We repair sewers without digging. Our crews need a tethered, wheeled milling robot that drives into the pipe, shows the operator the work, and cuts away concrete, roots and plastic.
The crews work from vans with a rope winch, a compressor and a DC supply.

1. We need 40 machines a year.
2. It must work in round sewers of 400 and 450 mm bore. The cutter must reach the wall all the way round, and also cut an obstruction straight ahead.
3. We want to add narrower pipes later. Without its wheels and detachable attachments, and with the arm stowed, everything must fit and turn inside a 220 mm circle.
4. It may weigh 60 kg at most and measure 1,300 mm at most with the arm stretched out. It goes down a 600 mm manhole on a rope.
5. The cutting force is 50 N in use and 100 N when the cutter stalls. The machine must hold its place against this, yet be able to creep along the pipe while it cuts.
6. Our cutters have an M14 x 2 thread. They need at least 1.5 N m at 5,000 rpm.
7. The van supplies 48 V DC, up to 380 W, and filtered, oiled air at 6.3 bar through a G1/2 connection.
8. It must drive at 8 m/min or more and pull its tether with 200 N.
9. It works in sewage and grit. Protection is IP68, at 2 m of water.
10. The operator needs a lit colour picture of the cutting edge, and must be able to clean the view without bringing the machine out.
11. On an emergency stop the cutter must stop, the arm must stay where it is, and we must be able to drag the machine out.
12. The maker has a general engineering works with machining, sheet metal, welding and assembly. Its regular suppliers do casting, forging, moulding, printing, gear cutting, heat treatment, coating and electronics.

# The design

**What the pipe and the cutter ask for**

1. *Pipe geometry.* I choose 140 mm tyres, 330 mm across. They stand on their rounded shoulders, which leaves 28 mm to the wall at axle height in a 400 bore. The arm rolls about an axis 75 mm above the tyres' lowest point. From there the wall is 153 to 247 mm away in a 400 bore, and 139 to 311 mm in a 450.

2. *Worst load.* With arm and head stretched out level, the cutter's tip lies 660 mm ahead of the front axle. If it stalls against something above it, it tips the machine with 100 N x 0.66 m = 66 N m.

**Holding still without more weight**

3. *Brace.* The machine weighs 54 kg, with its centre of mass an estimated 30 to 40 mm behind the front axle. Its weight resists with 54 x 9.81 x 0.04 = 21 N m at best. Ballast at the tail would need another 10 kg and break the 60 kg limit. Instead, an air cylinder lifts a pad against the crown, 158 mm behind the front axle. Its weakest stage gives 480 N, so it adds 76 N m.

4. *Three stages.* The pad must rise 203 mm in a 450 bore, but the hull is only 118 mm high over belly cover and lid. A single-stage cylinder cannot fit, so I buy a telescopic one with bores of 50, 40 and 32 mm and 210 mm of stroke. Ten rollers let the braced machine creep. The pad rocks 6 degrees each way, so a step in the pipe does not bend the rod.

5. *Heavy hull.* Hull, belly cover, lid and rear cap are 304 stainless steel. In aluminium they would weigh about 12 kg less, and the centre of mass would move ahead of the front axle.

**Reaching the wall and the way ahead**

6. *Roll, lift, tilt.* A cutter fixed square to the arm could not cut straight ahead, so the head tilts 0 to 85 degrees. The arm lifts 0 to 90 degrees and rolls through 420. At 31 degrees of lift the cutter reaches the crown of a 450 bore. The roll axis lies 86 mm below that pipe's centre, so at the sides the cutter meets the wall up to 23 degrees off square. Its domed crown and rim segments allow for that.

7. *Roll drive.* It needs 100 N x 0.311 m = 31 N m for the cutter and about 16 for the arm's weight. The motor gives 15.3 N m x 62/15 = 63 N m and has a spring brake. One crossed roller bearing, 50 x 80 x 13, carries the arm. It sees about 110 N m, or 2 x 110/0.0643 = 3.4 kN, against a rating of 20.9 kN.

8. *Lift drive.* Stretched out, the arm's weight takes about 33 N m. The cutter adds 24 N m in use and 48 at stall. The drive is rated at 70 N m and peaks at 7 N m x 44 x 0.31 = 95 N m. I prefer a worm to spur gears with a brake, because its lead angle of 4.8 degrees holds the arm without power.

9. *Tilt drive.* It needs 100 N x 0.126 m plus about 2 N m for the head, some 15 N m, and is rated at 25. It uses the same worm, carrier and motor as the lift, with a 28-tooth wheel.

10. *Narrow arm.* I give the turning arm 200 of the 220 mm circle. Bevels on the tilt cover and camera plate bring it to 198.

**More cutting power than the cable carries**

11. *Air spindle.* Even 1.5 N m at 5,000 rpm is 785 W, twice the electrical supply. I therefore drive the cutter by a vane motor: a 38.8 mm rotor with five laminate vanes in a hardened 45 mm liner. Rotor, liner, sleeve and front plate are ground to length, because the end clearance is only 0.05 mm. I estimate 1.9 to 2.1 N m, still to be tested.

12. *Crossing the joints.* A hose through a joint that rolls 420 degrees would twist. A bought rotary union with a slip ring passes air and current. The 12 mm hose then has 460 mm between gland and elbow, and its slack lies in an open bay in the arm.

**Grip on slimy walls**

13. *All wheels driven.* The rear wheels carry only 40/388, about 10%, of the weight, so driving them alone would waste the grip. Each side has one 90 W motor, a 2:1 bevel pair to the rear axle and a chain to the front. The tyres touch the pipe 65 mm from the axle, so at 20 N m a side the pull is 2 x 20/0.065 = 615 N. There is no wheel brake, so that a dead machine can be towed.

**Seeing and staying dry**

14. *Camera.* It turns 120 degrees each way beside the spindle. A 130 degree lens is needed because the cutter's far rim lies about 60 degrees off its axis. An LED strip lights the work, and a wiper and an air jet clear the window.

15. *Seals.* Covers close on O-rings, the camera's plate on sealant. The axles, roll shaft and spindle run in twin-lip seals on ground lands. Brace exhaust is piped out, and a relief valve holds the hull to about 1.3 bar if a hose lets go, or 0.38 kN on each M4 belly screw.

**Making 40 a year**

- Hull, arm housings, brackets and most covers are milled from stock. Castings would need patterns, and every seat and sealing face would still be machined. Pockets therefore have cutter-sized corners and open toward a set-up face.
- Axles, axle housings, rims, spacers and rollers are turned. Each axle's bearing seats, seal land and flange are cut in one chucking.
- Worms, roll gear and roll pinion are 16MnCr5, case-hardened, with ground seats.
- The skid, guard, retainer, wiper arm, belly cover and chain guides are cut by laser. Only the skid is bent.
- Tyres are moulded onto their rims, 160 a year.
- Motors, bearings, worm wheels, bevel gears, chains, cylinder, union, valves, seals and camera module are bought.

**Assembly and service**

1. Fit axle units, sprockets and bevel gears, then board rails, drive bracket, chains and guides.
2. Build the roll unit on the front flange, tightening the hose and cable glands before the cheeks. Push it in and fit the front cover.
3. Fit the rear cap, board and lid, then the brace cylinder from below. Close the belly cover last; it carries nothing.
4. Hang the lift housing on its shaft and slide in worm and wheel already meshed. Add the tilt unit, built aside.
5. Add skid, camera, pad, wheels and cutter. Test the hull with 0.5 bar of air under water.

One M8 bolt frees each wheel. A pin through the rotor holds it while the cutter is changed. The body board lies under the lid, which comes off only after the pad and the brace cylinder's screws.

**Check against the brief**

1. Volume: the chosen processes suit 40 a year; the machining hours are still to be worked out.
2. Bores and reach: met. At 450 only 7 mm of brace stroke remains, so a worn, wider pipe may be out of reach and need a taller pad.
3. 220 mm circle: met, 198 for the arm and 190 for the hull, with wheels, spacers and brace pad off.
4. Mass: met, 54 kg estimated. Length: met, 1,142 mm with the tow eye. Manhole: at 330 mm wide it passes the shaft, but turning from there into a 400 mm pipe needs the arm bent, and is to be laid out and tested. It hangs nose first from the rear cap, whose M8 tow eye carries 140 kg in line, and the hull's sides carry no lifting studs. Set 120 and 253 mm behind the front axle, between the wheels, all four would sit at least 80 mm behind the centre of mass, so in a level lift the nose would drop.
5. Cutting force: tipping is met, 76 N m from the brace against 66, but only when braced. At stall with the arm stretched out, the lift sees about 81 N m, above its rating but below its peak; the worm wheel then bears about 555 of its 660 MPa. Creeping, and grip on slime against end and side thrust, are to be tested.
6. Thread: met. Torque: to be tested.
7. Supply: met. The controllers limit the total current to 7.9 A, and 7.9 x 48 = 379 W. Air enters by a G1/2 plug, and its fittings bear 10 bar.
8. Speed: met, 8.9 m/min on the tyre shoulders. Pull: motors suffice; grip on slime is to be tested.
9. IP68: to be tested by immersion. The air test covers only the hull.
10. View: to be tested; the far rim lies near the picture's edge, and the air jet blows only while the spindle's air is on.
11. Stop: valve, brake and worms act without power, and the brace valve's spring return lowers the pad. Worm creep under vibration and towing force are to be tested.
12. Works: met. Machining, sheet metal, brazing and assembly stay in house; the rest goes to suppliers or is bought.

Still open: roll, lift and tilt have no hard stops and rely on their sensors. A failed one could drive the arm into the hull, so the controller must check each against its motor's encoder, or stops must be added. The small roll pinion is highly stressed, so its tooth stress must be worked out and its wear needs a test.

design.py (build123d, millimetres) builds the pieces and their assembly, and ends with product, the parts list, where each made piece names the folder of its shop programs. Its other words: bodies: what moves as one, the first standing still; joins: how the copies of a body hold; joints: a tree, each at 0 in the pose drawn; stops: copies that meet at the end of a range; couples: gears, screws, belts and cables; followers: pushed along until they touch; rolls: how it runs on the floor; cables: drawn only; order: each copy with the way it comes from, and how far; show: about six seconds of the product at work; along: threaded on before the wire is fixed; yearly: how many are made in a year; spec: the ratings, loads, sizes and flows of such a product; drives: what moves each axis; tools: tool points with their payload; tolerances: datums, sizes and fits that matter, by piece. Part 1 of 5:

FILE: design.py
import math

from build123d import *


# Tethered sewer milling robot. x runs along the axles, it drives toward -y, the front axle lies at y = 0.
# Chain of links: body - roll - lift - tilt - spindle; the camera turns beside the spindle; the brace lifts off the back.
# In outlines and sections a third number rounds that corner, or chamfers it if it is negative.
# Sections of turned pieces are (radius, z).

RIGHT, LEFT, BACK, FRONT, UP, DOWN = (1, 0, 0), (-1, 0, 0), (0, 1, 0), (0, -1, 0), (0, 0, 1), (0, 0, -1)
SIDES = (-1, 1)
CUT = Mode.SUBTRACT

# ---------------------------------------------------------------- axes and pose
WHEEL_D, WHEELBASE = 140, 388
AXLE_Z, ROLL_Z = WHEEL_D / 2, 75
PIVOT_Y, PIVOT_Z = -176, 13  # lift axis, from the front axle and above the roll axis
TILT_Y = -358  # tilt axis, along the arm
CAMERA_Y, CAMERA_Z = -366, 0  # camera axis, on the arm
ROLL_ANGLE, LIFT_ANGLE, TILT_ANGLE = 11, 30, 32
STAGE_STROKE, PAD_ROCK = 70, 6  # each of the brace's three stages; degrees that its pad rocks each way

ROLL = Pos(0, 0, ROLL_Z) * Rot(0, ROLL_ANGLE, 0)
ARM = ROLL * Pos(0, PIVOT_Y, PIVOT_Z) * Rot(-LIFT_ANGLE, 0, 0) * Pos(0, 0, -PIVOT_Z)
HEAD = ARM * Pos(0, TILT_Y, 0) * Rot(90 - TILT_ANGLE, 0, 0)
CAMERA = ARM * Pos(0, CAMERA_Y, CAMERA_Z)

# ---------------------------------------------------------------- threads and screws
G1_8, G1_4, G1_2, G3_4 = 9.728, 13.157, 20.955, 26.441  # ISO 228 pipe threads
PITCH = {2: 0.4, 3: 0.5, 4: 0.7, 5: 0.8, 6: 1, 8: 1.25, 12: 1.5, 14: 2, 20: 1.5, G1_8: 0.907, G1_4: 1.337, G1_2: 1.814, G3_4: 1.814}
TAP_DRILL = {2: 1.6, 3: 2.5, 4: 3.3, 5: 4.2, 6: 5, 8: 6.8, 12: 10.5, 14: 12, 20: 18.5, G1_8: 8.8, G1_4: 11.8, G1_2: 19, G3_4: 24.5}
CLEARANCE = {2: 2.4, 3: 3.4, 4: 4.5, 5: 5.5, 6: 6.6, 8: 9}
HEAD_D = {2: 3.8, 3: 5.5, 4: 7, 5: 8.5, 6: 10, 8: 13}  # ISO 4762
COUNTERBORE = {2: 4.3, 3: 6.5, 4: 8, 5: 10, 6: 11, 8: 14}
SOCKET = {2: 1.5, 3: 2.5, 4: 3, 5: 4, 6: 5, 8: 6}
TIGHT = 0.02  # a dowel's hole is so much under its size
DRILL_POINT = 0.18  # height of a 140 degree point, in diameters
CENTRE_D = 2.5  # 60 degree centre hole in the end of a long shaft
GROOVE = {1.5: (2.1, 1.1), 2: (2.7, 1.5)}  # O-ring cord: width and depth of its groove


# ---------------------------------------------------------------- features
def facing(point, out):
    """A place whose z axis points along out."""
    across = {RIGHT: BACK, LEFT: FRONT, BACK: LEFT}.get(out, RIGHT)
    return Location(Plane(point, x_dir=across, z_dir=out))


def box(u0, u1, v0, v1, corner=0):
    return [(u0, v0, corner), (u1, v0, corner), (u1, v1, corner), (u0, v1, corner)]


def symmetric(half):
    """The right half of an outline, with its mirror image."""
    return [*half, *[(-p[0], *p[1:]) for p in reversed(half)]]


def circle_of(count, radius, start=0):
    turns = [math.radians(start + 360 * k / count) for k in range(count)]
    return [(radius * math.cos(a), radius * math.sin(a)) for a in turns]


def corner_of(before, at, after, size):
    """Start, middle and end of a rounded corner; a chamfer has no middle."""
    a, b = (before - at).normalized(), (after - at).normalized()
    half = math.radians(a.get_angle(b)) / 2
    reach = size / math.tan(half) if size > 0 else -size
    middle = at + (a + b).normalized() * size * (1 / math.sin(half) - 1) if size > 0 else None
    return at + a * reach, middle, at + b * reach


def runs(points):
    """A closed outline as its lines (start, None, end) and arcs (start, middle, end)."""
    spots = [Vector(p[:2]) for p in points]
    corners = [corner_of(spots[k - 1], spots[k], spots[(k + 1) % len(spots)], p[2]) if any(p[2:]) else (spots[k], None, spots[k]) for k, p in enumerate(points)]
    both = [run for this, following in zip(corners, corners[1:] + corners[:1]) for run in (this, (this[2], None, following[0]))]
    return [run for run in both if (run[2] - run[0]).length > 1e-6]


def outline(points, plane=Plane.XY):
    with BuildSketch(plane) as sketch:
        with BuildLine():
            for start, middle, end in runs(points):
                Line(start, end) if middle is None else ThreePointArc(start, middle, end)
        make_face()
    return sketch.sketch


def across(axis, at):
    """The sketch plane across an axis: x shows (y, z), y shows (x, z), z shows (x, y)."""
    return {"x": Plane.YZ.offset(at), "y": Plane.XZ.offset(-at), "z": Plane.XY.offset(at)}[axis]


def slab(axis, points, start, end, mode=Mode.ADD):
    """Extrudes an outline along an axis."""
    extrude(outline(points, across(axis, start)), amount=end - start, dir={"x": RIGHT, "y": BACK, "z": UP}[axis], mode=mode)


def boss(axis, centres, d, start, end, mode=Mode.ADD):
    """Extrudes circles along an axis."""
    with BuildSketch(across(axis, start)) as sketch:
        with Locations(*centres):
            Circle(d / 2)
    extrude(sketch.sketch, amount=end - start, dir={"x": RIGHT, "y": BACK, "z": UP}[axis], mode=mode)


def turned(section, mode=Mode.ADD):
    revolve(outline(section, Plane.XZ), Axis.Z, mode=mode)


def sleeve(bore, outside, start, end, corner=0):
    return box(bore / 2, outside / 2, start, end, corner)


def bores(points, out, *steps):
    """Stepped holes: (diameter, depth) from the face inward, the last closed on the axis."""
    with BuildPart(mode=Mode.PRIVATE) as tool:
        wall = [(d / 2, -depth) for d, depth in steps]
        turned([(0, wall[0][1]), *wall, *([(0, wall[-1][1])] if wall[-1][0] else [])])
    with Locations(*[facing(p, out) for p in points]):
        add(tool.part, mode=CUT)


def drilled(points, out, d, depth):
    bores(points, out, (d, 0), (d, depth))


def blind(points, out, d, depth, lead_in=0):
    mouth = [(d + 2 * lead_in, 0), (d, lead_in)] if lead_in else [(d, 0)]
    bores(points, out, *mouth, (d, depth), (0, depth + DRILL_POINT * d))


def centre_hole(point, out):
    bores([point], out, (CENTRE_D, 0), (0, CENTRE_D / 2 * math.sqrt(3)))


def tapped(points, out, d, grip):
    """A blind thread for a screw that enters by grip."""
    depth, core = round(grip + 1.55 * PITCH[d], 1), TAP_DRILL[d]
    bottom = round(depth + 1.6 * PITCH[d], 1)
    bores(points, out, (d, 0), (d, depth), (core, depth), (core, bottom), (0, bottom + DRILL_POINT * core))


def counterbored(points, out, d, sink, depth):
    bores(points, out, (COUNTERBORE[d], 0), (COUNTERBORE[d], sink), (CLEARANCE[d], sink), (CLEARANCE[d], depth))


def countersunk(points, out, d, depth):
    """For ISO 10642 heads."""
    bores(points, out, (2.24 * d, 0), (CLEARANCE[d], (2.24 * d - CLEARANCE[d]) / 2), (CLEARANCE[d], depth))


def seal_groove(axis, path, cord, face, inward):
    """An O-ring groove along a closed path; inward is +1 or -1 along the axis."""
    width, depth = GROOVE[cord]
    middle = outline(path).face().outer_wire()
    with BuildSketch(across(axis, face)) as groove:
        add(Face(middle.offset_2d(width / 2), [middle.offset_2d(-width / 2)]))
    extrude(groove.sketch, amount=depth * inward, dir={"x": RIGHT, "y": BACK, "z": UP}[axis], mode=CUT)


def key_seat(r, width, length, middle):
    """DIN 6885 seat on the +x side of a shaft of radius r."""
    slab("x", box(-width / 2, width / 2, middle - length / 2, middle + length / 2, width / 2), r - KEY_DEPTH[width], r + 1, CUT)


def keyway(r, width, start, end):
    """DIN 6885 keyway on the +x side of a bore of radius r."""
    slab("z", box(0, r + KEYWAY_DEPTH[width], -width / 2, width / 2), start, end, CUT)


def twin_key_seats(r, width, start, end):
    """Two DIN 6885 seats, on +x and -x, that are square from start and run out at the shaft's end."""
    for side in SIDES:
        slab("x", box(-width / 2, width / 2, start - width / 2, end + width, width / 2), side * (r - KEY_DEPTH[width]), side * 2 * r, CUT)


KEY_HEIGHT, KEY_DEPTH, KEYWAY_DEPTH = {5: 5, 6: 6, 8: 7}, {5: 3, 6: 3.5, 8: 4}, {5: 2.3, 6: 2.8, 8: 3.3}


def flank(module, teeth, shift=0, backlash=0.1, helix=0):
    """(radius, half the tooth's angle) from root to tip of a 20 degree involute tooth."""
    slant = math.cos(math.radians(helix))
    pitch, pressure = module * teeth / slant / 2, math.atan(math.tan(math.radians(20)) / slant)
    base, root, tip = pitch * math.cos(pressure), pitch + module * (shift - 1.25), pitch + module * (shift + 1)
    half = (math.pi / 2 + 2 * shift * math.tan(math.radians(20))) / teeth - backlash / pitch / 2 + math.tan(pressure) - pressure
    low = max(base, root + 0.25 * module)
    radii = (root, low, (low + tip) / 2, tip + 0.05 * module)
    return [(r, half - math.tan(math.acos(min(1, base / r))) + math.acos(min(1, base / r))) for r in radii]


def tooth_gap(points, teeth, plane=Plane.XY, centre=0, size=1):
    """The gap that lies on +x, from the points of a flank."""
    side = [Vector((r * math.cos(math.pi / teeth - a) - centre) * size, r * math.sin(math.pi / teeth - a) * size) for r, a in points]
    other, beyond = [Vector(p.X, -p.Y) for p in side], Vector(0.5 * size, 0)
    with BuildSketch(plane) as gap:
        with BuildLine():
            Polyline(side[1], side[0], other[0], other[1])
            ThreePointArc(*other[1:])
            Polyline(other[3], other[3] + beyond, side[3] + beyond, side[3])
            ThreePointArc(*side[:0:-1])
        make_face()
    return gap.sketch


def cut_teeth(module, teeth, start, end, shift=0, backlash=0.1, helix=0):
    """Cuts the gaps of a spur or right-handed helical gear; halfway along, a tooth stands on +x."""
    gap = tooth_gap(flank(module, teeth, shift, backlash, helix), teeth)
    half = (end - start) / 2 + 0.5
    twist = math.degrees(2 * half * math.sin(math.radians(helix)) / module / teeth)
    tool = loft([Pos(0, 0, (start + end) / 2 + k * half) * Rot(0, 0, k * twist) * gap for k in (-1, 0, 1)], mode=Mode.PRIVATE) if helix else Solid.extrude(Pos(0, 0, start - 0.5) * gap.face(), (0, 0, 2 * half))
    with PolarLocations(0, teeth, 180 / teeth):
        add(tool, mode=CUT)


def mesh_turn(teeth, pinion, angle):
    """How far a pinion stands turned from the line of centres, if that lies at angle on its gear."""
    return 180 + (180 + angle * teeth) / pinion


# ---------------------------------------------------------------- standard parts
def hexagon(flats, start, end, mode=Mode.ADD):
    slab("z", circle_of(6, flats / math.sqrt(3)), start, end, mode)


def make_cap_screw(d, length):
    with BuildPart() as screw:  # ISO 4762
        turned([(0, -length), (d / 2, -length, -0.12 * d), (d / 2, 0), (HEAD_D[d] / 2, 0), (HEAD_D[d] / 2, d, -0.1 * d), (0, d)])
        hexagon(SOCKET[d], 0.45 * d, d, CUT)
    return screw.part


def make_countersunk_screw(d, length):
    with BuildPart() as screw:  # ISO 10642
        turned([(0, -length), (d / 2, -length, -0.1 * d), (d / 2, -0.62 * d), (1.12 * d, 0), (0, 0)])
        hexagon(0.8 * SOCKET[d], -0.44 * d, 0, CUT)
    return screw.part


def make_button_screw(d, length):
    with BuildPart() as screw:  # ISO 7380
        turned([(0, -length), (d / 2, -length, -0.12 * d), (d / 2, 0), (0.95 * d, 0), (0.95 * d, 0.1 * d), (0.7 * d, 0.42 * d), (0.4 * d, 0.55 * d), (0, 0.55 * d)])
        hexagon(0.6 * d, 0.15 * d, 0.55 * d, CUT)
    return screw.part


def make_shoulder_screw():
    with BuildPart() as screw:  # ISO 7379, 8 x 10; the shoulder seats on z = 0
        turned([(0, -11), (3, -11, -0.6), (3, 0), (3.98, 0), (3.98, 10), (6.5, 10), (6.5, 15.5, -0.8), (0, 15.5)])
        hexagon(4, 12, 15.5, CUT)
    return screw.part


def make_set_screw(d, length):
    with BuildPart() as screw:  # ISO 4026
        turned([(0, -length), (d / 2, -length, -0.12 * d), (d / 2, 0), (0, 0)])
        hexagon(d / 2, -d, 0, CUT)
    return screw.part


def make_nut(d, flats, height):
    with BuildPart() as nut:  # ISO 4032
        hexagon(flats, 0, height)
        turned([(d / 2, 0), (0.6 * flats, 0, -0.11 * flats), (0.6 * flats, height, -0.11 * flats), (d / 2, height)], Mode.INTERSECT)
    return nut.part


def make_wave_spring(bore, outside, thickness, height):
    """Three waves; its nested turns are drawn as one"""
    wave = (height - thickness) / 2
    rims = [Edge.make_spline([(x, y, wave * (1 + math.cos(3 * math.atan2(y, x)))) for x, y in circle_of(36, d / 2)], periodic=True) for d in (bore, outside)]
    with BuildPart() as spring:
        extrude(Face.make_surface_from_curves(*rims), amount=thickness, dir=UP)
    return spring.part


def make_dowel(d, length):
    with BuildPart() as pin:  # ISO 2338
        turned([(0, 0), (d / 2, 0, -0.1 * d), (d / 2, length, -0.1 * d), (0, length)])
    return pin.part


def make_ring(bore, outside, width):
    with BuildPart() as ring:  # shim, spacer, magnet or window
        turned(sleeve(bore, outside, 0, width))
    return ring.part


def make_inner_ring(bore, outside, width):
    with BuildPart() as ring:
        r = bore / 2 + 0.16 * (outside - bore)
        turned([(bore / 2, 0, -0.3), (r, 0), (r, width), (bore / 2, width, -0.3)])
    return ring.part


def make_outer_ring(bore, outside, width):
    with BuildPart() as ring:  # in one with the rolling elements and their shields
        r = bore / 2 + 0.16 * (outside - bore) + 0.25
        turned([(r, 0), (outside / 2, 0, -0.3), (outside / 2, width, -0.3), (r, width)])
    return ring.part


def make_shaft_seal(shaft, outside, width):
    r, room = shaft / 2, (outside - shaft) / 2  # the air side lies on z = 0
    case = [(0.93, 0), (1, 0.1), (1, 0.9), (0.93, 1), (0.76, 1), (0.72, 0.95), (0.72, 0.28)]
    lips = [(0.3, 0.28), (0.25, 0.42), (0.4, 0.62), (0.3, 0.95), (0.23, 0.95), (0, 0.72), (0.2, 0.28), (0.2, 0.2), (0, 0.1), (0, 0.04), (0.22, 0)]
    with BuildPart() as seal:
        turned([*[(r + a * room, b * width) for a, b in case], *[(r + a * width, b * width) for a, b in lips]])
    return seal.part


def make_twin_lip_seal(shaft, outside, width):
    r, room = shaft / 2, (outside - shaft) / 2  # two sprung lips back to back: one faces the water, one the hull
    half = [(1, 0.1), (0.93, 0), (0.76, 0), (0.72, 0.05), (0.72, 0.42), (0.3, 0.42), (0.4, 0.25), (0.3, 0.05), (0.2, 0.05), (0, 0.2), (0.15, 0.42)]
    with BuildPart() as seal:
        turned([(r + a * room, b * width) for a, b in (*half, *[(a, 1 - b) for a, b in reversed(half)])])
    return seal.part


def make_o_ring(bore, cord):
    with BuildPart() as ring:
        Torus((bore + cord) / 2, cord / 2)
    return ring.part


def make_seal_loop(path, cord, open_end=False):
    """An O-ring as it lies in its groove; a cord with two ends leaves the path's last side out."""
    edges = [Edge.make_line(a, b) if middle is None else Edge.make_three_point_arc(a, middle, b) for a, middle, b in runs(path)]
    line = Wire(edges[:-1] if open_end else edges)
    with BuildPart() as loop:
        with BuildSketch(Plane(line @ 0, z_dir=line % 0)):
            Circle(cord / 2)
        sweep(path=line)
    return loop.part


CIRCLIPS = {17: (16.2, 1, 2.3, 3.8, 3.4, 3.3, 1.7), 20: (19, 1.2, 2.6, 4, 4, 3.6, 2), 25: (23.9, 1.2, 3, 4.4, 4, 4.2, 2)}  # DIN 471


def make_circlip(shaft):
    groove, thickness, back, lug, lug_width, gap, hole = CIRCLIPS[shaft]
    inner, apart = groove / 2, (gap + lug_width) / 2
    with BuildPart() as clip:
        with BuildSketch() as flat:
            with Locations((0, 0.2 * back)):
                Circle(inner + 0.8 * back)
            with Locations((-apart, -0.6 * inner), (apart, -0.6 * inner)):
                Rectangle(lug_width, inner + lug, align=(Align.CENTER, Align.MAX))
            Circle(inner + lug, mode=Mode.INTERSECT)
            Circle(inner, mode=CUT)
            Rectangle(gap, inner + 2 * lug, align=(Align.CENTER, Align.MAX), mode=CUT)
            fillet(flat.vertices(), 0.15 * back)
            with Locations(*[(s * apart, -math.sqrt((inner + lug - hole) ** 2 - apart ** 2)) for s in SIDES]):
                Circle(hole / 2, mode=CUT)
        extrude(amount=thickness)
    return clip.part


def make_crossed_roller_ring(outer):
    pitch, track, middle = 64.3 / 2, 3.46, 6.5  # 50 x 80 x 13; the rollers are drawn as a ridge on the inner ring
    with BuildPart() as ring:
        if outer:
            r = pitch + 0.25
            turned([(r, 0), (40, 0, -0.65), (40, middle - 0.26), (39.6, middle - 0.26), (39.6, middle + 0.26), (40, middle + 0.26), (40, 13, -0.65), (r, 13), (r, middle + track), (r + track, middle), (r, middle - track)])
        else:
            r = pitch - 0.25
            turned([(25, 0, -0.65), (r, 0), (r, middle - track), (pitch, middle - track), (pitch + track, middle), (pitch, middle + track), (r, middle + track), (r, 13), (25, 13, -0.65)])
    return ring.part


def make_square_key(width, length):
    with BuildPart() as key:  # DIN 6885 B, which bears over its whole length; it stands on x = 0 and starts at z = 0
        slab("x", box(-width / 2, width / 2, 0, length), 0, KEY_HEIGHT[width])
    return key.part


def make_gland(d, flats, height, cable):
    with BuildPart() as gland:  # EN 62444, thread to -z
        turned([(cable / 2, -8), (d / 2, -8), (d / 2, 5.5), (flats / 2, 5.5), (flats / 2, height, 2), (cable / 2, height)])
        hexagon(flats, 0, 3.5)
        hexagon(flats, 7, 16)
        drilled([(0, 0, height)], UP, cable, height + 8)
    return gland.part


def make_fitting(thread, grip, flats, height, bore):
    with BuildPart() as fitting:  # straight push-in fitting, valve or plug, thread to -z
        turned([(0, -grip), (thread / 2, -grip), (thread / 2, 0), (0.47 * flats, 0), (0.47 * flats, height, -0.06 * flats), (0, height)])
        hexagon(flats, 0, 0.35 * height)
        drilled([(0, 0, height)], UP, bore, height + grip)
    return fitting.part


def make_relief_valve():
    grip, flats, height, bore, poppet, outlets = 12, 30, 30, 20, 11, 20
    with BuildPart() as valve:  # thread to -z; its poppet is drawn shut and without its spring
        turned([(0, -grip), (G3_4 / 2, -grip), (G3_4 / 2, 0), (flats / 2 - 1, 0), (flats / 2 - 1, height, -1.5), (0, height)])
        hexagon(flats, 0, poppet)
        drilled([(0, 0, -grip)], DOWN, bore, grip + poppet)
        with Locations(*[Pos(0, 0, outlets) * Rot(0, 0, angle) for angle in (0, 60, 120)]):  # six outlets
            Cylinder(4, flats, rotation=(90, 0, 0), mode=CUT)
        boss("z", [(0, 0)], bore + 3, poppet + 3, height - 3, CUT)
    return valve.part


def make_fill_valve():
    grip, flats, collar, stem, cap, height = 6, 13, 5, 7.6, 12, 22
    with BuildPart() as valve:  # ISO 4570 8V1 stem, thread to -z; it is drawn shut and in one with its cap
        turned([(0, -grip), (G1_8 / 2, -grip), (G1_8 / 2, collar), (stem / 2, collar), (stem / 2, cap), (stem / 2 + 1, cap), (stem / 2 + 1, height, 1.5), (0, height)])
        hexagon(flats, 0, collar)
    return valve.part


def make_elbow(thread, grip, flats, rise, reach, tube):
    body = flats - 1
    with BuildPart() as elbow:  # swivelling push-in elbow, thread to -z, tube to +y
        turned([(0, -grip), (thread / 2, -grip), (thread / 2, 0), (body / 2, 0), (body / 2, rise + body / 2, 0.3 * body), (0, rise + body / 2)])
        hexagon(flats, 0, 3)
        boss("y", [(0, rise)], body - 0.6, 0, reach)
        drilled([(0, 0, -grip)], DOWN, 0.6 * thread, grip + rise)
        drilled([(0, reach, rise)], BACK, tube, reach)
    return elbow.part


# ---------------------------------------------------------------- body
HULL_X, HULL_FRONT, HULL_REAR, HULL_BOTTOM, HULL_TOP = 65, -54, 430, 18, 122
HULL_INSIDE, HULL_END_WALL, LEDGE_Z, HATCH_X = 53, 10, 106, 43
SEAM_Y = 116  # between front cover and lid
BELLY_Z, LID_TOP, DOME_Z = 12, 130, 149
DOME = [(HULL_X, HULL_TOP + 1), (30, DOME_Z, 25)]  # the shoulder that front cover and flange share
FLANGE_FRONT, FLANGE_BOSS_Y, FLANGE_BOSS_D, FLANGE_BOSS_TOP = -66, -43, 94, 128
CAP_REAR, CAP_TOP = 444, 160
AIR_Z, SOCKET_Z = 35, 82  # air plug and tether socket
RELIEF_AT, BRACE_VENT_AT, TOW_AT = (-26, CAP_REAR, 58), (28, CAP_REAR, 36), (0, CAP_REAR, 124)
FILL_AT = (28, CAP_REAR, 60)  # the hull is filled here with dry air, to 0.5 bar for its leak test
CAP_SHOULDER, CAP_BEVEL, CAP_STUD_AT = 138, 4, (-35, CAP_REAR, 149)
CAP_EYES = [(s * 26, (HULL_REAR + CAP_REAR) / 2, CAP_TOP) for s in SIDES]

BELLY_SEAL = box(-55.7, 55.7, HULL_FRONT + 7, HULL_REAR - 7, 14)
LID_SEAL = box(-46.5, 46.5, SEAM_Y + 6, 414, 12)
SEAL_X, SEALANT_LENGTH = 50.3, 4  # where hull, cover and flange meet, sealant fills the end of the cord's groove: it bonds cord to ring, and gives the ring its seat
COVER_SEAL = symmetric([(SEAL_X, HULL_FRONT + SEALANT_LENGTH), (SEAL_X, SEAM_Y - 5, 12)])
FLANGE_SEAL = symmetric([(SEAL_X, 23, 10), (SEAL_X, 128, 10), (33, 141, 10)])
CAP_SEAL = box(-45, 45, 21.5, 105, 12)

BELLY_SCREWS = [(s * 60.5, -28 + 54 * k, BELLY_Z) for s in SIDES for k in range(9)]
LID_SCREWS = [(s * 52, 132 + 57 * k, LID_TOP) for s in SIDES for k in range(6)]
COVER_SCREWS = [(s * 56, y, HULL_TOP + 2.5) for s in SIDES for y in (-3, 90)]
FLANGE_SCREWS = [(s * 57.5, FLANGE_FRONT + 7, z) for s in SIDES for z in (32, 108)]
TIE_SCREWS, TIE_GRIP = [(s * 27.5, FLANGE_FRONT + 4, 134) for s in SIDES], 8  # they draw the front cover onto the flange, flush with the hull's end
CAP_SCREWS = [(s * 58, CAP_REAR - 7, z) for s in SIDES for z in (32, 108)]
STUD_GRIP = 9.5
SIDE_PLUGS = [(197, 48), (277, 69)]  # the chain is looked at and oiled through them
GUIDE_Z, GUIDE_INSET = 38, 42  # the chain guide's screws, each so far from its axle
GUIDE_SCREWS = [(y, GUIDE_Z) for y in (GUIDE_INSET, WHEELBASE - GUIDE_INSET)]
FOOT_X, FOOT_EDGE, FOOT_Z = 47.7, HULL_INSIDE - 0.2, 96.5  # screws, edge and underside of what hangs under the hull's ledges
DRIVE_SCREWS = [(s * FOOT_X, y, FOOT_Z) for s in SIDES for y in (320, 334, 348)]
DRIVE_GRIP = 6.5
BOARD_T = 1.6
BODY_BOARD, BODY_BOARD_Y, BODY_BOARD_Z = (80, 100), 262, 102  # it lies face up in the hatch, and is plugged from above before the lid goes on
BODY_BOARD_HOLES = [(a * 36, b * 32) for a in SIDES for b in SIDES]
RAIL_SCREWS = [(math.copysign(FOOT_X, u), BODY_BOARD_Y + v, FOOT_Z) for u, v in BODY_BOARD_HOLES]
HOUSING_D, HOUSING_SCREWS = 42, circle_of(4, 27, 45)
BOSS_SCREWS = [(s * 34, 119) for s in SIDES]  # roll bracket
BOSS_DOWELS = [(s * 38.5, 109.5) for s in SIDES]
RETAINER_SCREWS = circle_of(8, 43.3, 22.5)
CLAMP_GAP = 0.2  # a bearing stands so far proud, so that the screws of what holds it clamp its ring
ROLL_BEARING_BACK = FLANGE_BOSS_Y + CLAMP_GAP
ROLL_BEARING_FRONT = ROLL_BEARING_BACK - 13


def moved(points, x=None, y=None, z=None):
    """The same pattern on another face."""
    return [(p[0] if x is None else x, p[1] if y is None else y, p[2] if z is None else z) for p in points]


def make_hull():
    with BuildPart() as hull:
        slab("z", box(-HULL_X, HULL_X, HULL_FRONT, HULL_REAR), HULL_BOTTOM, HULL_TOP)
        slab("z", box(-HULL_INSIDE, HULL_INSIDE, HULL_FRONT + HULL_END_WALL, HULL_REAR - HULL_END_WALL, 11), HULL_BOTTOM, LEDGE_Z, CUT)
        slab("z", box(-HATCH_X, HATCH_X, HULL_FRONT - 10, SEAM_Y - 9, 9), LEDGE_Z, HULL_TOP, CUT)  # roll motor's hatch
        slab("z", box(-HATCH_X, HATCH_X, SEAM_Y + 10, 410, 9), LEDGE_Z, HULL_TOP, CUT)  # brace and board hatch
        slab("y", box(-HATCH_X, HATCH_X, ROLL_Z, HULL_TOP), HULL_FRONT, HULL_FRONT + 18, CUT)
        drilled([(0, HULL_FRONT, ROLL_Z)], FRONT, FLANGE_BOSS_D + 0.1, 18)  # pilot of the flange
        slab("y", box(-40, 40, 25, 100, 9), HULL_REAR - HULL_END_WALL, HULL_REAR, CUT)  # behind the rear cap
        seal_groove("z", BELLY_SEAL, 2, HULL_BOTTOM, 1)
        seal_groove("z", LID_SEAL, 2, HULL_TOP, -1)
        seal_groove("z", [(x, y - 10 if y < 0 else y, 12 if y > 0 else 5) for x, y, *_ in COVER_SEAL], 2, HULL_TOP, -1)
        for side, out in zip(SIDES, (LEFT, RIGHT)):
            axles = [(side * HULL_X, y, AXLE_Z) for y in (0, WHEELBASE)]
            bores(axles, out, (46.2, 0), (46.2, GROOVE[1.5][1]), (HOUSING_D, GROOVE[1.5][1]), (HOUSING_D, HULL_X - HULL_INSIDE))
            tapped([(x, y + u, z + v) for x, y, z in axles for u, v in HOUSING_SCREWS], out, 4, 6)
            bores([(side * HULL_X, y, z) for y, z in SIDE_PLUGS], out, (2.24 * 6, 0), (6, 0.62 * 6), (6, HULL_X - HULL_INSIDE))  # M6
            countersunk([(side * HULL_X, y, z) for y, z in GUIDE_SCREWS], out, 6, HULL_X - HULL_INSIDE)
        tapped(moved(BELLY_SCREWS, z=HULL_BOTTOM), DOWN, 4, 6)
        tapped(moved(LID_SCREWS, z=HULL_TOP), UP, 4, 8)
        tapped(moved(COVER_SCREWS, z=HULL_TOP), UP, 4, 7.5)
        tapped(moved(DRIVE_SCREWS + RAIL_SCREWS, z=LEDGE_Z), DOWN, 4, DRIVE_GRIP)
        tapped(moved(FLANGE_SCREWS, y=HULL_FRONT), FRONT, 8, 11)
        tapped(moved(CAP_SCREWS, y=HULL_REAR), BACK, 6, 9)
    return hull.part


def make_belly_cover():
    with BuildPart() as cover:
        slab("z", box(-HULL_X, HULL_X, HULL_FRONT, HULL_REAR), BELLY_Z, HULL_BOTTOM)
        drilled(BELLY_SCREWS, DOWN, CLEARANCE[4], HULL_BOTTOM - BELLY_Z)
    return cover.part


CYLINDER_Y, CYLINDER_SIDE, CYLINDER_LENGTH, CYLINDER_HOLES = 158, 62, 102, 50  # the brace's telescopic cylinder
CYLINDER_SCREWS = [(a * CYLINDER_HOLES / 2, CYLINDER_Y + b * CYLINDER_HOLES / 2, LID_TOP) for a in SIDES for b in SIDES]
NECK_D, NECK_SEAL_R = 52, 29  # its neck passes the lid
LID_SECTION = symmetric([(HULL_X, HULL_TOP), (HULL_X, HULL_TOP + 1), (HULL_X - 7, LID_TOP)])


def make_lid():
    with BuildPart() as lid:
        slab("y", LID_SECTION, SEAM_Y, HULL_REAR)
        countersunk(LID_SCREWS, UP, 4, LID_TOP - HULL_TOP)
        countersunk(CYLINDER_SCREWS, UP, 6, LID_TOP - HULL_TOP)
        bores([(0, CYLINDER_Y, HULL_TOP)], DOWN, (NECK_D + 1.2, 0), (NECK_D + 0.2, 0.5), (NECK_D + 0.2, LID_TOP - HULL_TOP))
        seal_groove("z", box(-NECK_SEAL_R, NECK_SEAL_R, CYLINDER_Y - NECK_SEAL_R, CYLINDER_Y + NECK_SEAL_R, NECK_SEAL_R), 2, HULL_TOP, 1)
    return lid.part


COVER_SECTION = symmetric([(HULL_X, HULL_TOP), *DOME])


def make_front_cover():
    with BuildPart() as cover:
        slab("y", COVER_SECTION, HULL_FRONT, SEAM_Y)
        slab("z", box(-HATCH_X, HATCH_X, HULL_FRONT - 10, SEAM_Y - 9, 9), HULL_TOP, FLANGE_BOSS_TOP + 0.5, CUT)  # over the flange's boss
        slab("z", box(-HATCH_X, HATCH_X, HULL_FRONT + 24, SEAM_Y - 9, 9), HULL_TOP, 133, CUT)
        slab("z", box(-23, 23, HULL_FRONT + 8, SEAM_Y - 9, 6.5), HULL_TOP, 145.5, CUT)  # over the roll motor
        counterbored(moved(COVER_SCREWS, z=DOME_Z), UP, 4, DOME_Z - COVER_SCREWS[0][2], DOME_Z - HULL_TOP)
        tapped(moved(TIE_SCREWS, y=HULL_FRONT), FRONT, 4, TIE_GRIP)
    return cover.part


def make_joint_sealant():
    width, depth = GROOVE[2]
    with BuildPart() as sealant:  # the film that it leaves in the joint beside the groove is not drawn
        slab("z", box(-width / 2, width / 2, 0, SEALANT_LENGTH), -depth, 0)
    return sealant.part


def make_front_flange():
    with BuildPart() as flange:
        slab("y", symmetric([(55, BELLY_Z + 2, 6), (HULL_X + 2, 26, 6), (HULL_X + 2, HULL_TOP + 1, 6), (30, DOME_Z + 1.5, 25)]), FLANGE_FRONT, HULL_FRONT)
        with BuildSketch(across("y", FLANGE_BOSS_Y)) as pilot:  # its square top clocks it in the hull
            with Locations((0, ROLL_Z)):
                Circle(FLANGE_BOSS_D / 2)
                Rectangle(2 * HATCH_X - 0.6, FLANGE_BOSS_TOP - ROLL_Z, align=(Align.CENTER, Align.MIN))
            fillet(pilot.vertices().group_by(Axis.Y)[-1], 6)
            fillet([v for v in pilot.vertices() if ROLL_Z + 1 < v.Y < FLANGE_BOSS_TOP - 10], 4)
        extrude(amount=FLANGE_BOSS_Y - HULL_FRONT)
        bores([(0, FLANGE_BOSS_Y, ROLL_Z)], BACK, (81, 0), (80, 0.5), (80, 13 - CLAMP_GAP), (73, 13 - CLAMP_GAP), (73, 15))  # crossed roller bearing 50 x 80 x 13
        bores([(0, FLANGE_FRONT, ROLL_Z)], FRONT, (81, 0), (80, 0.5), (80, 8))  # seal 60 x 80 x 8
        seal_groove("y", FLANGE_SEAL, 2, HULL_FRONT, -1)
        counterbored(moved(FLANGE_SCREWS, y=FLANGE_FRONT), FRONT, 8, FLANGE_SCREWS[0][1] - FLANGE_FRONT, HULL_FRONT - FLANGE_FRONT)
        counterbored(moved(TIE_SCREWS, y=FLANGE_FRONT), FRONT, 4, TIE_SCREWS[0][1] - FLANGE_FRONT, HULL_FRONT - FLANGE_FRONT)
        tapped([(x, FLANGE_BOSS_Y, ROLL_Z + z) for x, z in RETAINER_SCREWS], BACK, 3, 7)
        tapped([(x, FLANGE_BOSS_Y, z) for x, z in BOSS_SCREWS], BACK, 6, 12)
        blind([(x, FLANGE_BOSS_Y, z) for x, z in BOSS_DOWELS], BACK, 4 - TIGHT, 6.2)
    return flange.part


def make_rear_cap():
    thick = CAP_REAR - HULL_REAR
    with BuildPart() as cap:
        slab("y", symmetric([(HULL_X, BELLY_Z, 6), (HULL_X, CAP_SHOULDER, 1.5), (52, CAP_SHOULDER, 8.5), (38, CAP_TOP, 4)]), HULL_REAR, CAP_REAR)
        slab("x", [(HULL_REAR, CAP_TOP - CAP_BEVEL), (HULL_REAR + CAP_BEVEL, CAP_TOP), (HULL_REAR, CAP_TOP)], -HULL_X, HULL_X, CUT)
        seal_groove("y", CAP_SEAL, 2, HULL_REAR, 1)
        counterbored(moved(CAP_SCREWS, y=CAP_REAR), BACK, 6, CAP_REAR - CAP_SCREWS[0][1], thick)
        for point, thread in (((0, CAP_REAR, AIR_Z), G1_2), ((0, CAP_REAR, SOCKET_Z), 20), (RELIEF_AT, G3_4), (BRACE_VENT_AT, G1_8), (FILL_AT, G1_8), (TOW_AT, 8), (CAP_STUD_AT, 6)):
            drilled([point], BACK, thread, thick)  # G1/2 air plug, M20 x 1.5 socket, G3/4 relief valve, G1/8 exhaust of the brace and fill valve, M8 eye, M6 stud
        tapped(CAP_EYES, UP, 8, 12)  # M8, for lowering eyes
    return cap.part


STUD = [(0, -STUD_GRIP), (3, -STUD_GRIP, -0.6), (3, -2), (2.3, -2), (2.3, 0), (7, 0), (7, 2, -0.5), (5, 2), (5, 12), (9, 12, -0.5), (9, 17, 1.5), (0, 17)]


def make_lifting_stud():
    with BuildPart() as stud:
        turned(STUD)
        for side in SIDES:
            slab("z", box(side * 8, side * 10, -10, 10), 12, 17, CUT)  # 16 across flats
    return stud.part


def make_air_plug():
    with BuildPart() as plug:  # G1/2 bulkhead: coupling plug outside, 12 mm push-in inside
        turned([(5, -26), (9, -26, -1), (9, -14), (G1_2 / 2, -14), (G1_2 / 2, 0), (8, 0), (8, 18), (6.5, 19), (6.5, 22), (8, 23), (8, 27), (6.5, 28), (6.5, 34), (5, 34)])
        hexagon(24, 0, 7)
        drilled([(0, 0, 7)], UP, 10, 7)
    return plug.part


def make_tether_socket():
    with BuildPart() as socket:  # M20 x 1.5
        turned([(0, -18), (7, -18), (7, -14), (10, -14), (10, 0), (11, 0), (11, 24, -1), (8.5, 24), (8.5, 14), (0, 14)])
        hexagon(25, 0, 6)
        drilled([(x, y, 14) for x, y in circle_of(8, 5.5)], UP, 1.6, 6)
    return socket.part


def make_tow_eye():
    with BuildPart() as eye:  # DIN 580, M8
        turned([(0, -13), (4, -13, -0.8), (4, 0), (10, 0), (10, 4), (7, 7), (0, 7)])
        with Locations((0, 0, 19)):
            Torus(14, 4, rotation=(90, 0, 0))
    return eye.part


VALVE_Y, VALVE_LENGTH, VALVE_HALF = 272, 70, 15  # the spindle valve hangs on the drive bracket
VALVE_SCREWS = [(s * 11, VALVE_Y + VALVE_LENGTH, AIR_Z - s * 11) for s in SIDES]
VALVE_TAP = (VALVE_HALF + 7, VALVE_Y + VALVE_LENGTH - 16, 28)
PILOT_FACE, PILOT_T = CYLINDER_Y - CYLINDER_SIDE / 2, 20  # the brace valve lies on the cylinder's ports
PILOT_SCREWS = [(s * 11.5, PILOT_FACE, 57.5 + s * 21.5) for s in SIDES]
PILOT_PORT, PILOT_EXHAUST, PILOT_LEAD = [(x, PILOT_FACE - PILOT_T / 2, z) for x, z in ((21, 35), (21, 45), (-7, 92))]


def make_spindle_valve():
    with BuildPart() as valve:  # coaxial, with 12 mm push-in ends and a 4 mm tap on its inlet
        slab("y", box(-VALVE_HALF, VALVE_HALF, AIR_Z - VALVE_HALF, AIR_Z + VALVE_HALF, -2), VALVE_Y, VALVE_Y + VALVE_LENGTH)
        boss("y", [(0, AIR_Z)], 19, VALVE_Y - 16, VALVE_Y + VALVE_LENGTH + 16)
        boss("x", [VALVE_TAP[1:]], 8, VALVE_HALF, VALVE_TAP[0])
        drilled([(0, VALVE_Y - 16, AIR_Z)], FRONT, 10, VALVE_LENGTH + 32)
        drilled(VALVE_SCREWS, BACK, 4, 10)
    return valve.part


def make_brace_valve():
    with BuildPart() as valve:
        slab("y", box(-16, 16, 30, 85, -1), PILOT_FACE - PILOT_T, PILOT_FACE)
        slab("z", box(PILOT_LEAD[0], -PILOT_LEAD[0], PILOT_LEAD[1] - 7, PILOT_LEAD[1] + 7, 2), 85, 100)  # coil
        boss("x", [PILOT_PORT[1:], PILOT_EXHAUST[1:]], 8, 16, PILOT_PORT[0])
        drilled(PILOT_SCREWS, BACK, CLEARANCE[4], PILOT_T)
    return valve.part


def make_body_board():
    with BuildPart() as board:
        slab("z", box(-BODY_BOARD[0] / 2, BODY_BOARD[0] / 2, -BODY_BOARD[1] / 2, BODY_BOARD[1] / 2), 0, BOARD_T)
        boss("z", BODY_BOARD_HOLES, 3.2, 0, BOARD_T, CUT)
    return board.part


def make_board_rail():
    pads, half = BODY_BOARD_HOLES[2:], 38
    with BuildPart() as rail:
        slab("y", [(31, FOOT_Z), (FOOT_EDGE, FOOT_Z), (FOOT_EDGE, LEDGE_Z), (HATCH_X + 0.5, LEDGE_Z), (HATCH_X + 0.5, FOOT_Z + 3), (31, FOOT_Z + 3)], -half, half)
        boss("z", pads, 6, FOOT_Z, BODY_BOARD_Z)
        boss("z", pads, 3, FOOT_Z, BODY_BOARD_Z, CUT)  # M3
        countersunk([(FOOT_X, v, FOOT_Z) for u, v in pads], DOWN, 4, LEDGE_Z - FOOT_Z)
    return rail.part


# ---------------------------------------------------------------- wheels and their drives; z is the distance from the middle of the body
TYRE_IN, TYRE_OUT, RIM_D, TYRE_SLITS = 131, 165, 100, 10
SPACER_D, DRIVE_PINS = 66, [(0, s * 26.5) for s in SIDES]
AXLE_R, AXLE_SHOULDER, AXLE_END, HUB_R = 8.5, 85, 92, 20  # the axle's flange pilots the spacer, and the spacer the rim
HUB_PINS = [(s * 13.5, 0) for s in SIDES]
AXLE_BEARINGS, AXLE_SEAL = (52, 66), 84  # two 7003 back to back, whose lines of contact meet the axle 29 apart; seal 20 x 35 x 7
AXLE_KEY_SEAT = (33, 37)  # length and middle; it runs out at the inner end, and its square-ended key lies under all of gear and sprocket
HOUSING_FACE, WHEEL_BOLT_SEAT = HULL_X + 4, 150
CHAIN_X, CHAIN_PITCH, CHAIN_LINKS, SPROCKET_TEETH = 47.75, 8, 114, 17  # 05B-1
CHAIN_ROLLER = 5
SPROCKET_R = CHAIN_PITCH / 2 / math.sin(math.pi / SPROCKET_TEETH)
BEVEL_MODULE, BEVEL_TEETH, BEVEL_PINION_TEETH = 2, 30, 15
DRIVE_X, DRIVE_FACE, DRIVE_PLATE, DRIVE_LENGTH = 22, 342, 354, 138
MOTOR_SCREWS = circle_of(4, 17.5, 45)
WHEELS = [Location(Plane((0, y, AXLE_Z), x_dir=key, z_dir=out)) for y, key in ((0, UP), (WHEELBASE, DOWN)) for out in (LEFT, RIGHT)]

AXLE_LAND = (20, 76, AXLE_SEAL + 0.2)  # ground for the seal: diameter, from, to
AXLE = [(0, 26), (AXLE_R, 26, -0.5), (AXLE_R, 27.9), (8.1, 27.9), (8.1, 29), (AXLE_R, 29), (AXLE_R, AXLE_LAND[1]), (AXLE_LAND[0] / 2, AXLE_LAND[1], -0.5), (AXLE_LAND[0] / 2, AXLE_SHOULDER, 0.8),
        (HUB_R - 0.03, AXLE_SHOULDER, -0.5), (HUB_R - 0.03, AXLE_END, -0.8), (0, AXLE_END)]
AXLE_HOUSING = [(17.49, 52, -0.5), (HOUSING_D / 2 - 0.02, 52, -0.8), (HOUSING_D / 2 - 0.02, HULL_X), (32.5, HULL_X), (32.5, HOUSING_FACE, -0.4), (21, HOUSING_FACE), (21, AXLE_SEAL, -0.5),
                (17.49, AXLE_SEAL, -0.5), (17.49, 66), (15, 66), (15, 62), (17.49, 62)]
COLLAR_SPAN, SPROCKET_END = (29, 41), AXLE_BEARINGS[0] - 1  # a shim, chosen to take the bearings' play out, lies behind the sprocket
AXLE_COLLAR = sleeve(2 * AXLE_R + 0.1, 28, *COLLAR_SPAN, -0.4)
WHEEL_SPACER = [(22, 70, -0.5), (SPACER_D / 2, 70, -0.8), (SPACER_D / 2, 121.5), (SPACER_D / 2 - 0.8, 121.5), (SPACER_D / 2 - 0.8, 123), (SPACER_D / 2, 123), (SPACER_D / 2, TYRE_IN, -0.5),
                (HUB_R, TYRE_IN, -0.5), (HUB_R, 124), (7.5, 124), (7.5, AXLE_END), (HUB_R, AXLE_END), (HUB_R, AXLE_SHOULDER, -0.5), (22, AXLE_SHOULDER)]
RIM = [(4.5, 125), (HUB_R - 0.03, 125, -0.8), (HUB_R - 0.03, TYRE_IN), (RIM_D / 2, TYRE_IN), (RIM_D / 2, TYRE_OUT), (44, TYRE_OUT), (39, 160), (22, 160), (19, 158), (8, 158, -0.5),
       (8, WHEEL_BOLT_SEAT), (4.5, WHEEL_BOLT_SEAT)]
TYRE = [(RIM_D / 2, TYRE_IN), (WHEEL_D / 2, TYRE_IN + 0.5, 13), (WHEEL_D / 2, TYRE_OUT - 0.5, 13), (RIM_D / 2, TYRE_OUT)]


def make_axle():
    with BuildPart() as axle:
        turned(AXLE)
        key_seat(AXLE_R, 5, *AXLE_KEY_SEAT)
        tapped([(0, 0, AXLE_END)], UP, 8, 12)
        bores([(x, y, AXLE_END) for x, y in HUB_PINS], UP, (7.1, 0), (6.1, 0.5), (6.1, AXLE_END - AXLE_SHOULDER))
    return axle.part


def make_axle_housing():
    with BuildPart() as housing:
        turned(AXLE_HOUSING)
        countersunk([(x, y, HOUSING_FACE) for x, y in HOUSING_SCREWS], UP, 4, HOUSING_FACE - HULL_X)
    return housing.part


def make_axle_collar():
    with BuildPart() as collar:  # stands in for the bevel gear on a front axle
        turned(AXLE_COLLAR)
        keyway(AXLE_R, 5, *COLLAR_SPAN)
    return collar.part


def make_wheel_spacer():
    with BuildPart() as spacer:
        turned(WHEEL_SPACER)
        blind([(x, y, AXLE_END) for x, y in HUB_PINS], DOWN, 6 - TIGHT, 10.2)
        blind([(x, y, TYRE_IN) for x, y in DRIVE_PINS], UP, 6 - TIGHT, 12.2)
    return spacer.part


def make_rim():
    with BuildPart() as rim:
        turned(RIM)
        blind([(x, y, TYRE_IN) for x, y in DRIVE_PINS], DOWN, 6.1, 10, 0.5)
    return rim.part


def make_tyre():
    with BuildPart() as tyre:
        turned(TYRE)
        with BuildPart(mode=Mode.PRIVATE) as slit:  # across the outer shoulder, wider toward its mouth
            with BuildSketch(Plane.XY.offset(TYRE_OUT - 15)):
                with Locations((WHEEL_D / 2 + 3, 0)):
                    Rectangle(9, 1.4)
            with BuildSketch(Plane.XY.offset(TYRE_OUT)):
                with Locations((WHEEL_D / 2 - 4, 0)):
                    Rectangle(24, 2)
            loft()
        with PolarLocations(0, TYRE_SLITS, 12):
            add(slit.part, mode=CUT)
    return tyre.part


def make_sprocket():
    with BuildPart() as sprocket:  # ISO 606, 05B-1; a roller's seat lies over the keyway
        turned([(AXLE_R, COLLAR_SPAN[1]), (15, COLLAR_SPAN[1]), (15, CHAIN_X - 1.35), (23.8, CHAIN_X - 1.35, -0.5), (23.8, CHAIN_X + 1.35, -0.5), (15, CHAIN_X + 1.35), (15, SPROCKET_END), (AXLE_R, SPROCKET_END)])
        with BuildSketch(Plane.XY.offset(CHAIN_X - 2)):
            with PolarLocations(SPROCKET_R, SPROCKET_TEETH):
                Circle(2.58)
                Polygon((-1.1, -2.33), (2.6, -4.05), (2.6, 4.05), (-1.1, 2.33), align=None)
        extrude(amount=4, mode=CUT)
        keyway(AXLE_R, 5, COLLAR_SPAN[1], SPROCKET_END)
    return sprocket.part

def make_chain():
    """It lies in the y-z plane, round the axle at the origin and the one a wheelbase behind."""
    run, wrap, rollers = WHEELBASE / CHAIN_PITCH, SPROCKET_TEETH / 2, []
    for link in range(CHAIN_LINKS):
        side, step = (1, link) if link < run + wrap else (-1, link - run - wrap)
        turn = max(0, step - run) * 2 * math.pi / SPROCKET_TEETH
        rollers.append((WHEELBASE / 2 + side * (min(step, run) * CHAIN_PITCH - WHEELBASE / 2 + SPROCKET_R * math.sin(turn)), side * SPROCKET_R * math.cos(turn)))
    with BuildPart() as chain:
        with BuildSketch(Plane.YZ.offset(-3.2), Plane.YZ.offset(1.5)):  # the plates of each side, drawn as one band
            with Locations((WHEELBASE / 2, 0)):
                SlotCenterToCenter(WHEELBASE, 2 * SPROCKET_R + 7.1)
                SlotCenterToCenter(WHEELBASE, 2 * SPROCKET_R - 7.1, mode=CUT)
        extrude(amount=1.7)
        boss("x", rollers, CHAIN_ROLLER, -1.5, 1.5)
    return chain.part


# The rollers of each chain's lower run ride on a blade, so that it cannot sag onto hose or tubes. Raised in its slots, the blade takes up 5.8 of slack: four times a new chain's tolerance
GUIDE_T, GUIDE_TRAVEL, GUIDE_NOSE_R, GUIDE_RAMP = 2.5, 14, 40, 32
GUIDE_BOTTOM, GUIDE_TOP, GUIDE_SPACER = HULL_BOTTOM + 0.2, AXLE_Z - SPROCKET_R - CHAIN_ROLLER / 2, HULL_INSIDE - CHAIN_X - GUIDE_T / 2
WASHER_T = 1.6  # ISO 7089, M6


def make_chain_guide():
    knee, run = GUIDE_INSET - GUIDE_NOSE_R * math.tan(math.radians(GUIDE_RAMP / 2)), 11.5
    front = [(knee, GUIDE_TOP, GUIDE_NOSE_R), (knee - run, GUIDE_TOP - run * math.tan(math.radians(GUIDE_RAMP)), 2), (knee - run, GUIDE_BOTTOM, 2)]
    with BuildPart() as guide:
        slab("x", [*front, *[(WHEELBASE - y, *rest) for y, *rest in reversed(front)]], -GUIDE_T / 2, GUIDE_T / 2)
        with BuildSketch(Plane.YZ):
            with Locations(*[(y, z - GUIDE_TRAVEL / 2) for y, z in GUIDE_SCREWS]):
                SlotCenterToCenter(GUIDE_TRAVEL, CLEARANCE[6], rotation=90)
        extrude(amount=GUIDE_T, both=True, mode=CUT)
    return guide.part


def bevel_gear(teeth, mate, hub, back, front):
    """A straight bevel gear with its apex at the origin and a gap on +x; hub is its radius at the back."""
    cone = math.atan2(teeth, mate)
    length, inner = BEVEL_MODULE * math.hypot(teeth, mate) / 2, 0.7
    along, outward = Vector(math.sin(cone), 0, math.cos(cone)), Vector(math.cos(cone), 0, -math.sin(cone))
    tip, root = [along * length + outward * BEVEL_MODULE * k for k in (1, -1.8)]
    turned([(0, front), (root.X * inner, front), (root.X * inner, root.Z * inner), (tip.X * inner, tip.Z * inner), (tip.X, tip.Z), (root.X, root.Z), (hub, root.Z), (hub, back), (0, back)])
    spur = teeth / math.cos(cone)  # the spur gear on its back cone
    gap = loft([tooth_gap(flank(BEVEL_MODULE, spur, 0, 0.15), spur, Plane(along * length * k, outward, along), BEVEL_MODULE * spur / 2, k) for k in (0.66, 1.04)], mode=Mode.PRIVATE)
    with PolarLocations(0, teeth):
        add(gap, mode=CUT)


def make_bevel_gear():
    with BuildPart() as gear:
        bevel_gear(BEVEL_TEETH, BEVEL_PINION_TEETH, 15, COLLAR_SPAN[1] - DRIVE_X, 12.5)
        boss("z", [(0, 0)], 26, COLLAR_SPAN[0] - DRIVE_X, 13)
        boss("z", [(0, 0)], 2 * AXLE_R, 0, 20, CUT)
        keyway(AXLE_R, 5, 0, 20)
    return gear.part


PINION_SHOULDER = WHEELBASE - DRIVE_PLATE + 1  # from the apex; behind it a 6902 in the bracket takes the tooth force off the gearhead
PINION_HUB = 14.98  # 15 f7: slides by hand into that bearing, which no anvil can back once the motor is on
PINION_D = (10.08, 4.04)  # bore, and its flat from the axis: on a motor's shaft, with room for retaining compound


def d_bore(d, flat):
    """The D of a motor's shaft."""
    with BuildSketch() as bore:
        Circle(d / 2)
        with Locations((flat + 2, 0)):
            Rectangle(4, 10, mode=CUT)
    return bore.sketch


def make_bevel_pinion():
    with BuildPart() as pinion:
        bevel_gear(BEVEL_PINION_TEETH, BEVEL_TEETH, 9, PINION_SHOULDER, 21)
        turned([(0, PINION_SHOULDER), (PINION_HUB / 2, PINION_SHOULDER), (PINION_HUB / 2, PINION_SHOULDER + 7, -0.4), (0, PINION_SHOULDER + 7)])
        extrude(d_bore(*PINION_D), amount=PINION_SHOULDER + 7, mode=CUT)  # the D carries the torque
        drilled([(0, 0, PINION_SHOULDER + 7)], UP, PINION_D[0] + 0.2, 5.5)
    return pinion.part


def make_gear_motor(length):
    with BuildPart() as motor:  # 42 mm gearhead, motor and encoder; its face lies on z = 0
        turned([(5.1, 2), (14, 2), (14, 0), (21, 0, -0.5), (21, -58, -0.5), (20, -58), (20, 12 - length, -1), (18, 12 - length), (18, -length, -1), (0, -length), (0, -8), (5.1, -8)])
        drilled([(x, y, 0) for x, y in MOTOR_SCREWS], UP, 4, 10)
    return motor.part


def make_motor_shaft():
    with BuildPart() as shaft:  # 10 mm, with a flat on +x
        turned([(0, -7.9), (5, -7.9), (5, 26, -0.5), (0, 26)])
        slab("z", box(4, 6, -5, 5), 9, 26, CUT)
    return shaft.part


def make_drive_bracket():
    with BuildPart() as bracket:
        slab("y", symmetric([(18, AIR_Z - 16), (18, 50, 8.5), (41, 50), (41, LEDGE_Z)]), DRIVE_FACE, DRIVE_PLATE)
        slab("z", box(-FOOT_EDGE, FOOT_EDGE, 314, DRIVE_PLATE), FOOT_Z, LEDGE_Z)
        slab("y", box(-28, 28, 92, LEDGE_Z + 10, 4.5), 314, DRIVE_PLATE, CUT)  # way for the tether's cable
        motors = [(s * DRIVE_X, DRIVE_PLATE, AXLE_Z) for s in SIDES]
        drilled(motors, BACK, 28, DRIVE_PLATE - DRIVE_FACE)
        countersunk([(x + u, y, z + v) for x, y, z in motors for u, v in MOTOR_SCREWS], BACK, 4, DRIVE_PLATE - DRIVE_FACE)
        countersunk(DRIVE_SCREWS, DOWN, 4, LEDGE_Z - FOOT_Z)
        drilled([(0, DRIVE_PLATE, AIR_Z)], BACK, 20, DRIVE_PLATE - DRIVE_FACE)  # the spindle valve's inlet
        countersunk(moved(VALVE_SCREWS, y=DRIVE_PLATE), BACK, 4, DRIVE_PLATE - DRIVE_FACE)
    return bracket.part


# ---------------------------------------------------------------- brace
# The rollers meet the crown of a 400 and a 450 mm bore after 138 and 203 of the 210 stroke. The pad rocks on the rod's end, so that a step in the pipe bends nothing
PAD_X, PAD_UNDER, PAD_SEAT, PAD_TOP = 47, 151, 163, 171
ROLLERS_Y, ROLLER_Z, ROLLER_D = [73 + 74 * k for k in range(5)], 156, 42
NOSE_R = 17
PLATE_LENGTH, PLATES_Y = 88, (137, 225, 313)
PLATE_SCREWS = [(a * 24, b * 34) for a in SIDES for b in SIDES]
ROD_END, ROD_FLATS, ROD_FLAT_HEIGHT = 146, 24, 3  # the piston rod's, brace down
ROCKER_X, ROCKER_Y, ROCKER_Z, PUSH_SEAT = 16, 13, 157, 152  # half its sides, its axis, and the seat of its screw
ROCKER_TOP = ROCKER_Z + (PAD_SEAT - ROCKER_Z - ROCKER_Y * math.sin(math.radians(PAD_ROCK))) / math.cos(math.radians(PAD_ROCK))  # its edges stop on the front plate
BUFFER_D, BUFFER_HEIGHT, BUFFER_GRIP = 20, 23, 10  # the pad's tail rests on it
BUFFER_AT = (0, ROLLERS_Y[-1], LID_TOP + BUFFER_HEIGHT)
BEAM_SIDE = [(ROLLERS_Y[0] - NOSE_R, PAD_TOP - 2 * NOSE_R, NOSE_R), (ROLLERS_Y[-1] + NOSE_R, PAD_TOP - 2 * NOSE_R, NOSE_R), (ROLLERS_Y[-1] + NOSE_R, PAD_TOP, NOSE_R), (ROLLERS_Y[0] - NOSE_R, PAD_TOP, NOSE_R)]
BEAM_CHANNEL = symmetric([(50, 130), (50, 141), (45, 141), (35, PAD_UNDER)])

ROLLER = [(5, 1, -0.3), (ROLLER_D / 2, 1, 3.5), (ROLLER_D / 2, 9, 3.5), (16, 9), (15, 8), (5, 8, -0.3)]
